We keep getting asked for a 500 mL three-neck round-bottom flask by teaching and synthesis labs. They stir, reflux and distil in it, usually about half full, with a condenser, a dropping funnel and a thermometer fitted at the same time. I reckon on 5,000 a year. It has to leave the factory at 15 euros or less, or the labs will stay with what they have.

It must work with ware they already own. The middle neck takes NS 29/32 cones and the other two take NS 14/23, all to ISO 383, with the ordinary joint clips. People push those clips on sideways with up to 20 N. The ball sits in 500 mL mantles and cork rings made for 105 mm. Padded clamps hold the middle neck; their jaws are 20 mm tall and open from 20 to 40 mm. Condensers and funnels up to 50 mm across must fit side by side. A straight 8 mm probe in an outer neck should dip into the liquid with only 100 mL in the flask. Storage slots are 160 mm wide and 190 mm high, and I'd like the empty flask under 250 g because people lift it one-handed.

They need to see the reaction. It has to work from −80 °C, for dry-ice baths, up to 250 °C, and sometimes under full vacuum. It meets acetone, dichloromethane, ethanol, hydrochloric acid and bleach, then gets autoclaved at 121 °C. Nothing in it may leach or swell.

# The design

**What the bench asks of it**

The joints and the 105 mm ball are fixed by other people's ware. What is left to me is the material, the wall, where the outer necks point, how long the necks are, and how the body is made.

Full vacuum is the main load. Air at 0.101 MPa presses on the ball, and it also pushes the stoppers in. On the 29.2 mm centre mouth that is 0.101 × π/4 × 29.2² = 68 N, and on each 14.5 mm side mouth 17 N. The clips add 20 N sideways at a mouth. Glass fails in tension from scratches, so if I use it I want lasting tension below 6 MPa.

**A clear wall that stands 250 °C and solvents**

Clear plastics that resist the solvents are too soft to hold their shape at 250 °C under vacuum. Soda-lime glass is cheap, but it expands about 9 × 10⁻⁶/K, so a sudden change of temperature strains it nearly three times as much as borosilicate glass 3.3, at 3.3 × 10⁻⁶/K. Fused quartz is better still, but the glass and the hotter flame work don't fit a 15 euro flask. Borosilicate 3.3 it is, for every piece, so that the pieces can be fused without glue or gaskets and without a mismatch in expansion.

**Two millimetres of wall**

With a 105 mm ball and a 2 mm wall, the sphere holds 4/3 × π × 50.5³ = 539 mL. Under full vacuum the wall carries 0.101 × 51.5 / (2 × 2) = 1.3 MPa, in compression, which glass takes well.

A 3 mm wall would be tougher against knocks, but it adds about 65 g to the ball and takes the flask to over 270 g. The 250 g limit rules it out.

**Where the outer necks point**

Upright outer necks are the simplest to picture. But ware 50 mm across needs its axes at least 50 mm apart, and the ball's radius is only 52.5 mm. An upright neck that far out would run off the side of the bulb.

Necks that point straight at the ball's centre are the easiest to seal, as the opening is round. Put through the same openings as I use, and at the same length, they would lean about 51° and the flask would measure about 176 mm over the rims. The slot is 160 mm.

So the necks lean 22° from upright, and their mouths sit 60 mm off the axis and 133 mm above the bottom. Two 50 mm bodies that start right at their mouths then stay more than 20 mm apart, and the gap grows upwards. A straight probe along the side axis reaches the floor of the bulb about 7 mm from its centre. The price is an oval, slanted seal. The two necks lie opposite each other in one plane, which leaves the front and back free for the clamp and for pouring.

**Long shanks instead of separate neck tubes**

A short socket could be fused to a neck tube, and the tube to the bulb. That is two seals a neck, six in all. Instead, each socket keeps a long shank of its own that serves as the neck. Three seals do the job, and this is the main saving in flame work.

The shank also keeps the flame away from the taper. The centre seal lies 25 mm below the ground length. The side seals are slanted, and lie 18 to 33 mm below theirs. The height follows: the ball meets the neck at 102 mm, then come a 10 mm stub, 25 mm of shank and 32 mm of taper, 169 mm in all.

The centre neck is 35 mm outside, with about 28 mm of straight length for the clamp's 20 mm jaws. Its 31 mm bore is wider than the 26 mm small end of the taper, so longer cones and drip tips pass, and the grinding tool can run out.

**Sockets that hold a wedge**

The tapers narrow by 1 mm in 10, as the standard says: 29.2 to 26.0 mm over 32 mm, and 14.5 to 12.2 mm over 23 mm. Such a slim cone works as a wedge. If I ignore friction, which is the worst case, the 68 N on the centre stopper bears on a ring of π/4 × (29.2² − 26²) = 139 mm² and presses outwards with 0.49 MPa. At the waist the radius is 13 mm and the wall 2.25 mm, which gives 0.49 × 13 / 2.25 = 2.8 MPa of hoop tension. The wall grows to about 3 mm under the rim.

A bead 5 mm high stands 2.25 mm proud of the socket on all three necks, as a ledge for the clip. The edge of each mouth is rounded by 1.2 mm to lead the cone in.

**The slanted side seals**

Each side shank is 18 mm across. From 36 mm below the mouth it flares at a 70 mm radius, and it ends on a 35° slant that follows the bulb. The bulb meets it with a low collar, with a 4 mm radius at the root inside and out. Without the collar the flame would have to join a tube to a curved wall right in the sharp crotch.

A clip pushed on with 20 N bends this neck. Above the seal, the worst section is about 42 mm below the mouth: 20 × 42 / 390 mm³ = 2.2 MPa.

**How each piece is made at 5,000 a year**

The bulb is blown while it turns in a wetted mould. The mould sets the 105 mm that the mantles need, which free blowing would not repeat as well, and turning leaves no seam. This asks for a round body and a radius at the neck's root. The two shoulder holes are then heated and blown out, and their rims raised to collars.

The sockets are tooled on a glass lathe from bought tube, 35 × 2 and 18 × 2 mm. Bead and thick wall are gathered from the tube's own glass, and the rest of the tube is the shank. The side shanks are flared on the lathe and wet-ground to their slant. Tube is the only bought shape; there are no other bought parts.

**Order of work**

Wash the blanks. Fuse the centre socket to the bulb, then the two side sockets in an angle jig, with the long side of each foot outwards. Anneal the whole flask once at 560 °C. Only then grind the three bores, each in line with its own neck, so that no flame can distort a finished seat. The blanks carry about 0.3 mm a side for this. Wash, gauge the bores, look for strain in polarised light, and test for leaks.

**Check against the brief**

- **Volume:** met. The sphere holds 539 mL. At 500 mL the liquid stands about three quarters of the way up the side openings, so half full is the sensible working fill.
- **Joints:** met by size, gauged on every flask. The fit of the clips under the beads is to be tested. So is their 20 N push: it gives 2.2 MPa in the side neck, but the stress where the neck's root meets the bulb isn't worked out.
- **Mantles and rings:** met, with a 105 mm ball that is bare below its equator.
- **Clamp:** met, 35 mm across and about 28 mm straight.
- **Ware 50 mm across:** met, with more than 20 mm between bodies.
- **Probe in 100 mL:** met. The liquid is about 28 mm deep and the probe can reach the floor.
- **Storage slot:** met, 141 mm wide and 169 mm high.
- **Mass:** met, 208 g, and about 240 g if the bulb comes out at 2.5 mm all over.
- **View of the reaction:** met. Bulb and shanks are clear; only the ground tapers are matt.
- **Vacuum:** to be tested. The ball and the sockets have margin, but the side seals carry local stress that these sums don't show.
- **−80 to 250 °C, and the autoclave:** to be tested, for the same seals.
- **Chemicals:** met for those listed. The glass doesn't swell, and it gives up no more than traces of alkali: it is in HGB 1, the best class of ISO 719. Hydrofluoric acid and hot strong alkali attack the glass.
- **15 euros:** not costed. Borosilicate, three seals instead of six, sockets from tube and a single anneal after sealing all serve it, but the limit stays open until glass, flame work, grinding and rejects are priced at 5,000 a year, before release.

Some weaknesses come with these choices. The roots of the side seals are about 3 mm thick, and thick spots raise thermal stress. A side neck is no handle. The flask can't stand by itself, and one neck must stay vented while it is heated. The shoulders also hold liquid back in pouring: I estimate some 25 mL still inside at 120° of tilt, to be tried.

design.py (build123d, millimetres) builds the pieces and their assembly, and ends with product, the parts list, where each made piece names the folder of its shop programs. Its other words: joins: how the copies of a body hold; order: each copy with the way it comes from, and how far; stands: false if it is held, hung or bolted down; yearly: how many are made in a year; spec: the ratings, loads, sizes and flows of such a product.

FILE: design.py
"""Three-neck round-bottom flask, 500 mL: a blown bulb with three long-shanked sockets fused on, and ground last."""
from collections import namedtuple
from math import cos, radians, sin, sqrt, tan

from build123d import *


# Bulb and centre neck
BULB_D = 105
BULB_R = BULB_D / 2
WALL = 2  # of the bulb, its neck and the sockets' shanks
HEIGHT = 169  # bottom to the centre mouth
NECK_D = 35
NECK_BLEND = 3  # radius at the root
SEAM_DEPTH = 57  # from the centre mouth to its butt seal, 25 below the taper and clear of the flame

# Side necks, alike and opposite: each is a socket whose own shank is sealed to a low collar on the bulb
LEAN = 22  # from upright; a straight probe reaches the bottom of the bulb
SIDE_X, SIDE_Z = 60, 133  # middle of the mouth
TUBE_D = 18
FLARE_DEPTH = 36  # from the mouth to where the shank begins to flare
FLARE_R, FLARE_ANGLE = 70, 30
FOOT_DEPTH, FOOT_MITRE = 48, 35  # the shank ends on a slant that follows the bulb, 18 to 33 below the taper
SEAL_BLEND = 4  # radius at the root of the collar, inside and out: it thickens the root to about 3

# Sockets: bore at the mouth and ground length, to ISO 383; outside: bead, under the bead, waist, shank; slope of the shoulder;
# depth from the mouth at which the straight shank ends
Socket = namedtuple("Socket", "bore length bead_d top_d waist_d shank_d slope depth")
NS29 = Socket(29.2, 32, 39.5, 35, 30.5, NECK_D, 40, SEAM_DEPTH)  # NS 29/32
NS14 = Socket(14.5, 23, 23.5, 19, 16, TUBE_D, 25, FLARE_DEPTH)  # NS 14/23
TAPER = 1 / 10  # on the diameter; the ground bore is the seal
BEAD_H = 5  # a joint clip hooks under the bead
BEAD_R = 1.2
BEAD_BLEND = 1  # radius under the bead
WAIST_BLEND = 2
SHOULDER_R = 5
LEAD_IN = 1.2  # fire-polished edge of the mouth

CENTRE_MOUTH = Pos(0, 0, HEIGHT)
SIDE_MOUTHS = [Rot(0, 0, turn) * Pos(SIDE_X, 0, SIDE_Z) * Rot(0, LEAN, 0) for turn in (180, 0)]
FOOT = Pos(0, 0, -FOOT_DEPTH) * Rot(0, FOOT_MITRE, 0)  # the seam, from a side mouth


def small_end(size):
    """Diameter of the bore where the ground length ends."""
    return size.bore - TAPER * size.length


def corner(sketch, point):
    return sketch.vertices().sort_by_distance(point)[0]


def body_section(inset):
    """Half section of the sphere and its neck; inset by the wall, of the room inside them."""
    ball_r, neck_r = BULB_R - inset, NECK_D / 2 - inset
    seam_z = HEIGHT - SEAM_DEPTH
    bottom = (0, inset)
    root = (neck_r, BULB_R + sqrt(ball_r**2 - neck_r**2))
    with BuildSketch() as section:
        with BuildLine():
            ThreePointArc(bottom, (ball_r, BULB_R), root)
            Polyline(root, (neck_r, seam_z), (0, seam_z), bottom)
        make_face()
        fillet(corner(section, root), NECK_BLEND + inset)
    return section.sketch


def flare_section(inset):
    """Half section of a side neck's flare, measured from the socket's mouth; inset by the wall, of its bore."""
    top = (TUBE_D / 2 - inset, -FLARE_DEPTH)
    with BuildSketch() as section:
        with BuildLine():
            root = JernArc(top, (0, -1), FLARE_R + inset, FLARE_ANGLE) @ 1
            Polyline(top, (0, -FLARE_DEPTH), (0, root.Y), root)
        make_face()
    return section.sketch


def socket_section(size, stock=0):
    """Half section of a socket's wall, mouth at 0; stock is glass left in the bore for grinding."""
    def shoulder(from_r, to_r):
        return to_r, -size.length - (to_r - from_r) / tan(radians(size.slope))

    small_r, waist_r, shank_r = small_end(size) / 2, size.waist_d / 2, size.shank_d / 2
    mouth, throat = (size.bore / 2 - stock, 0), shoulder(small_r, small_r - stock)
    knee_in, knee_out = shoulder(small_r, shank_r - WALL), shoulder(waist_r, shank_r)
    end = [(r, -size.depth) for r in (shank_r - WALL, shank_r)]
    waist, under_bead = (waist_r, -size.length), (size.top_d / 2, -BEAD_H)
    bead = [(size.bead_d / 2, z) for z in (-BEAD_H, 0)]
    with BuildSketch() as section:
        Polygon(mouth, throat, knee_in, *end, knee_out, waist, under_bead, *bead, align=None)
        fillet([corner(section, point) for point in bead], BEAD_R)
        fillet(corner(section, under_bead), BEAD_BLEND)
        fillet(corner(section, waist), WAIST_BLEND)
        fillet(corner(section, knee_out), SHOULDER_R)
        fillet(corner(section, knee_in), SHOULDER_R - WALL)
        fillet(corner(section, mouth), LEAD_IN + stock)
    return section.sketch


def side_section(stock=0):
    """Half section of a side socket's wall with its flared shank."""
    with BuildSketch() as section:
        add(flare_section(0))
        add(flare_section(WALL), mode=Mode.SUBTRACT)
        add(socket_section(NS14, stock))
    return section.sketch


def bulb_form(inset):
    """The bulb with the roots of its three necks as a solid; inset by the wall, the room inside it."""
    with BuildPart() as form:
        with BuildSketch(Plane.YZ):
            add(body_section(inset))
        revolve()
        for mouth in SIDE_MOUTHS:
            with BuildSketch(Plane(mouth * Plane.YZ.location)):
                add(flare_section(inset))
            revolve(axis=Axis.Z.located(mouth))
        seals = form.edges().filter_by(GeomType.BSPLINE)
        fillet(seals, SEAL_BLEND)
    return form.part


def make_bulb():
    with BuildPart() as bulb:
        add(bulb_form(0))
        add(bulb_form(WALL), mode=Mode.SUBTRACT)
        for mouth in SIDE_MOUTHS:
            split(bisect_by=Plane(mouth * FOOT), keep=Keep.BOTTOM)
    return bulb.part


def make_centre_socket():
    with BuildPart() as socket:
        with BuildSketch(Plane.XZ):
            add(socket_section(NS29))
        revolve()
    return socket.part


def make_side_socket():
    with BuildPart() as socket:
        with BuildSketch(Plane.XZ):
            add(side_section())
        revolve()
        split(bisect_by=Plane(FOOT), keep=Keep.TOP)
    return socket.part


if __name__ == "__main__":
    side_socket = make_side_socket()
    assembly = Compound(children=[
        Location() * make_bulb(),  # Bulb-1
        CENTRE_MOUTH * make_centre_socket(),  # Centre socket-1
        *[mouth * side_socket for mouth in SIDE_MOUTHS],  # Side socket
    ])

GLASS = "borosilicate glass 3.3"
SOCKETS = ["Centre socket-1", "Side socket-1", "Side socket-2"]
OUT_X, OUT_Z = sin(radians(LEAN)), cos(radians(LEAN))
NECK_GRIP = [0, -NECK_D / 2, (BULB_D + HEIGHT - NS29.length) / 2]  # halfway up the neck
CLIP_AT = [0, -NS29.top_d / 2, HEIGHT - BEAD_H]
CENTRE_AT, SIDE_AT = [0, 0, HEIGHT], [SIDE_X, 0, SIDE_Z]
APPROACH = 20  # travel of a socket to its neck
WEIGHT = 2  # N, empty


def act(name, mate, curve, **words):
    """One routine move; its curve is mm against N, or degrees against N mm for a twist or tilt."""
    return {"act": name, "mate": mate, "from": curve[0][0], "to": curve[-1][0], "curve": curve, "source": "usual values", **words}


def seat(size, newtons):
    """A cone runs in freely, drags in its grease, then wedges."""
    return [[0, 0], [size.length - 3, 0.2], [size.length - 0.5, 2], [size.length, newtons]]


def release(size, newtons):
    """The taper breaks away, and the gap opens at once."""
    return [[0, 0], [0.1, newtons], [0.5, 2], [3, 0.2], [size.length, 0]]


AT_CENTRE = {"hold": "Centre socket-1", "at": CENTRE_AT, "by": ["taper friction", "grease"]}
AT_SIDE = {"hold": "Side socket-2", "at": SIDE_AT, "by": ["taper friction", "grease"]}
AT_CLIP = {"hold": "Centre socket-1", "at": CLIP_AT, "by": ["clip arms"]}
IN_CLAMP = {"hold": "Bulb-1", "at": NECK_GRIP, "by": ["clamp pads"]}
BY_NECK = {"grip": "Centre socket-1", "at": NECK_GRIP, "by": ["weight"], "source": "worked"}

product = {
    "name": "Three-neck round-bottom flask 500 mL",
    "yearly": 5000,
    "pieces": {
        "Bulb": {"folder": "bulb", "material": GLASS, "finish": "clear"},
        # glossy outside; only the ground taper is matt, but the inside finish takes in the shank, which stays clear
        "Centre socket": {"folder": "centre_socket", "material": GLASS, "finish": "clear", "inside": "frosted glass"},
        "Side socket": {"folder": "side_socket", "material": GLASS, "finish": "clear", "inside": "frosted glass"},
    },
    "joins": [[socket, "Bulb-1", "weld"] for socket in SOCKETS],  # one flame seal a neck; then the flask is annealed and its bores ground
    "order": [
        {"put": ["Bulb-1"]},
        {"put": ["Centre socket-1"], "from": [0, 0, 1], "travel": APPROACH},
        {"put": ["Side socket-1"], "from": [-OUT_X, 0, OUT_Z], "travel": APPROACH},
        {"put": ["Side socket-2"], "from": [OUT_X, 0, OUT_Z], "travel": APPROACH},
    ],
    "stands": False,  # it hangs in a clamp, or sits in a cork ring or a mantle
    "spec": {
        "size": [141, BULB_D, HEIGHT],
        "grams": 208,
        "mates": [
            ["Centre socket-1", "NS 29/32 socket"],
            ["Side socket-1", "NS 14/23 socket"],
            ["Side socket-2", "NS 14/23 socket"],
        ],
        "wetted": ["Bulb-1", *SOCKETS],
        "meets": ["water", "ethanol", "acetone", "dichloromethane", "hydrochloric acid", "bleach", "autoclave"],
        "range_c": [-80, 250],
        "celsius": [-80, 250],
        "loads": [  # full vacuum draws the three stoppers in; a clip is pushed on sideways
            {"on": "Centre socket-1", "newtons": 68, "way": [0, 0, -1], "at": CENTRE_AT},
            {"on": "Side socket-1", "newtons": 17, "way": [OUT_X, 0, -OUT_Z], "at": [-SIDE_X, 0, SIDE_Z]},
            {"on": "Side socket-2", "newtons": 17, "way": [-OUT_X, 0, -OUT_Z], "at": SIDE_AT},
            {"on": "Side socket-2", "newtons": 20, "way": [0, 1, 0], "at": SIDE_AT},
        ],
        "acts": [  # cones, clip, clamp, ring and funnel are other ware, not part of the flask
            act("lift", "cork ring", [[0, 0], [1, WEIGHT], [50, WEIGHT]], **BY_NECK),
            act("close the jaws on the neck", "padded flask clamp", [[0, 0], [1, 5], [3, 25]], **IN_CLAMP),
            act("ground joint in, centre", "NS 29/32 cone", seat(NS29, 10), **AT_CENTRE),
            act("ground joint in, side", "NS 14/23 cone", seat(NS14, 6), **AT_SIDE),
            act("twist to spread grease", "NS 29/32 cone", [[0, 0], [3, 250], [10, 150], [90, 150]], **AT_CENTRE),
            act("clip on", "joint clip 29", [[0, 0], [8, 15], [12, -3], [15, 0]], **AT_CLIP),
            act("clip off", "joint clip 29", [[0, 0], [4, 15], [9, -3], [15, 0]], **AT_CLIP),
            act("ground joint out, side", "NS 14/23 cone", release(NS14, 8), **AT_SIDE),
            act("ground joint out, centre", "NS 29/32 cone", release(NS29, 12), **AT_CENTRE),
            act("open the jaws", "padded flask clamp", [[0, -25], [2, -5], [3, 0]], **IN_CLAMP),
            # square to the plane of the necks: 250 mL begin to run at 84 degrees, 170 are left at 90 and 25 at 120
            act("tilt to pour", "funnel", [[0, 0], [45, 185], [84, 260], [90, 205], [100, 150], [120, 95]], **BY_NECK),
        ],
    },
}
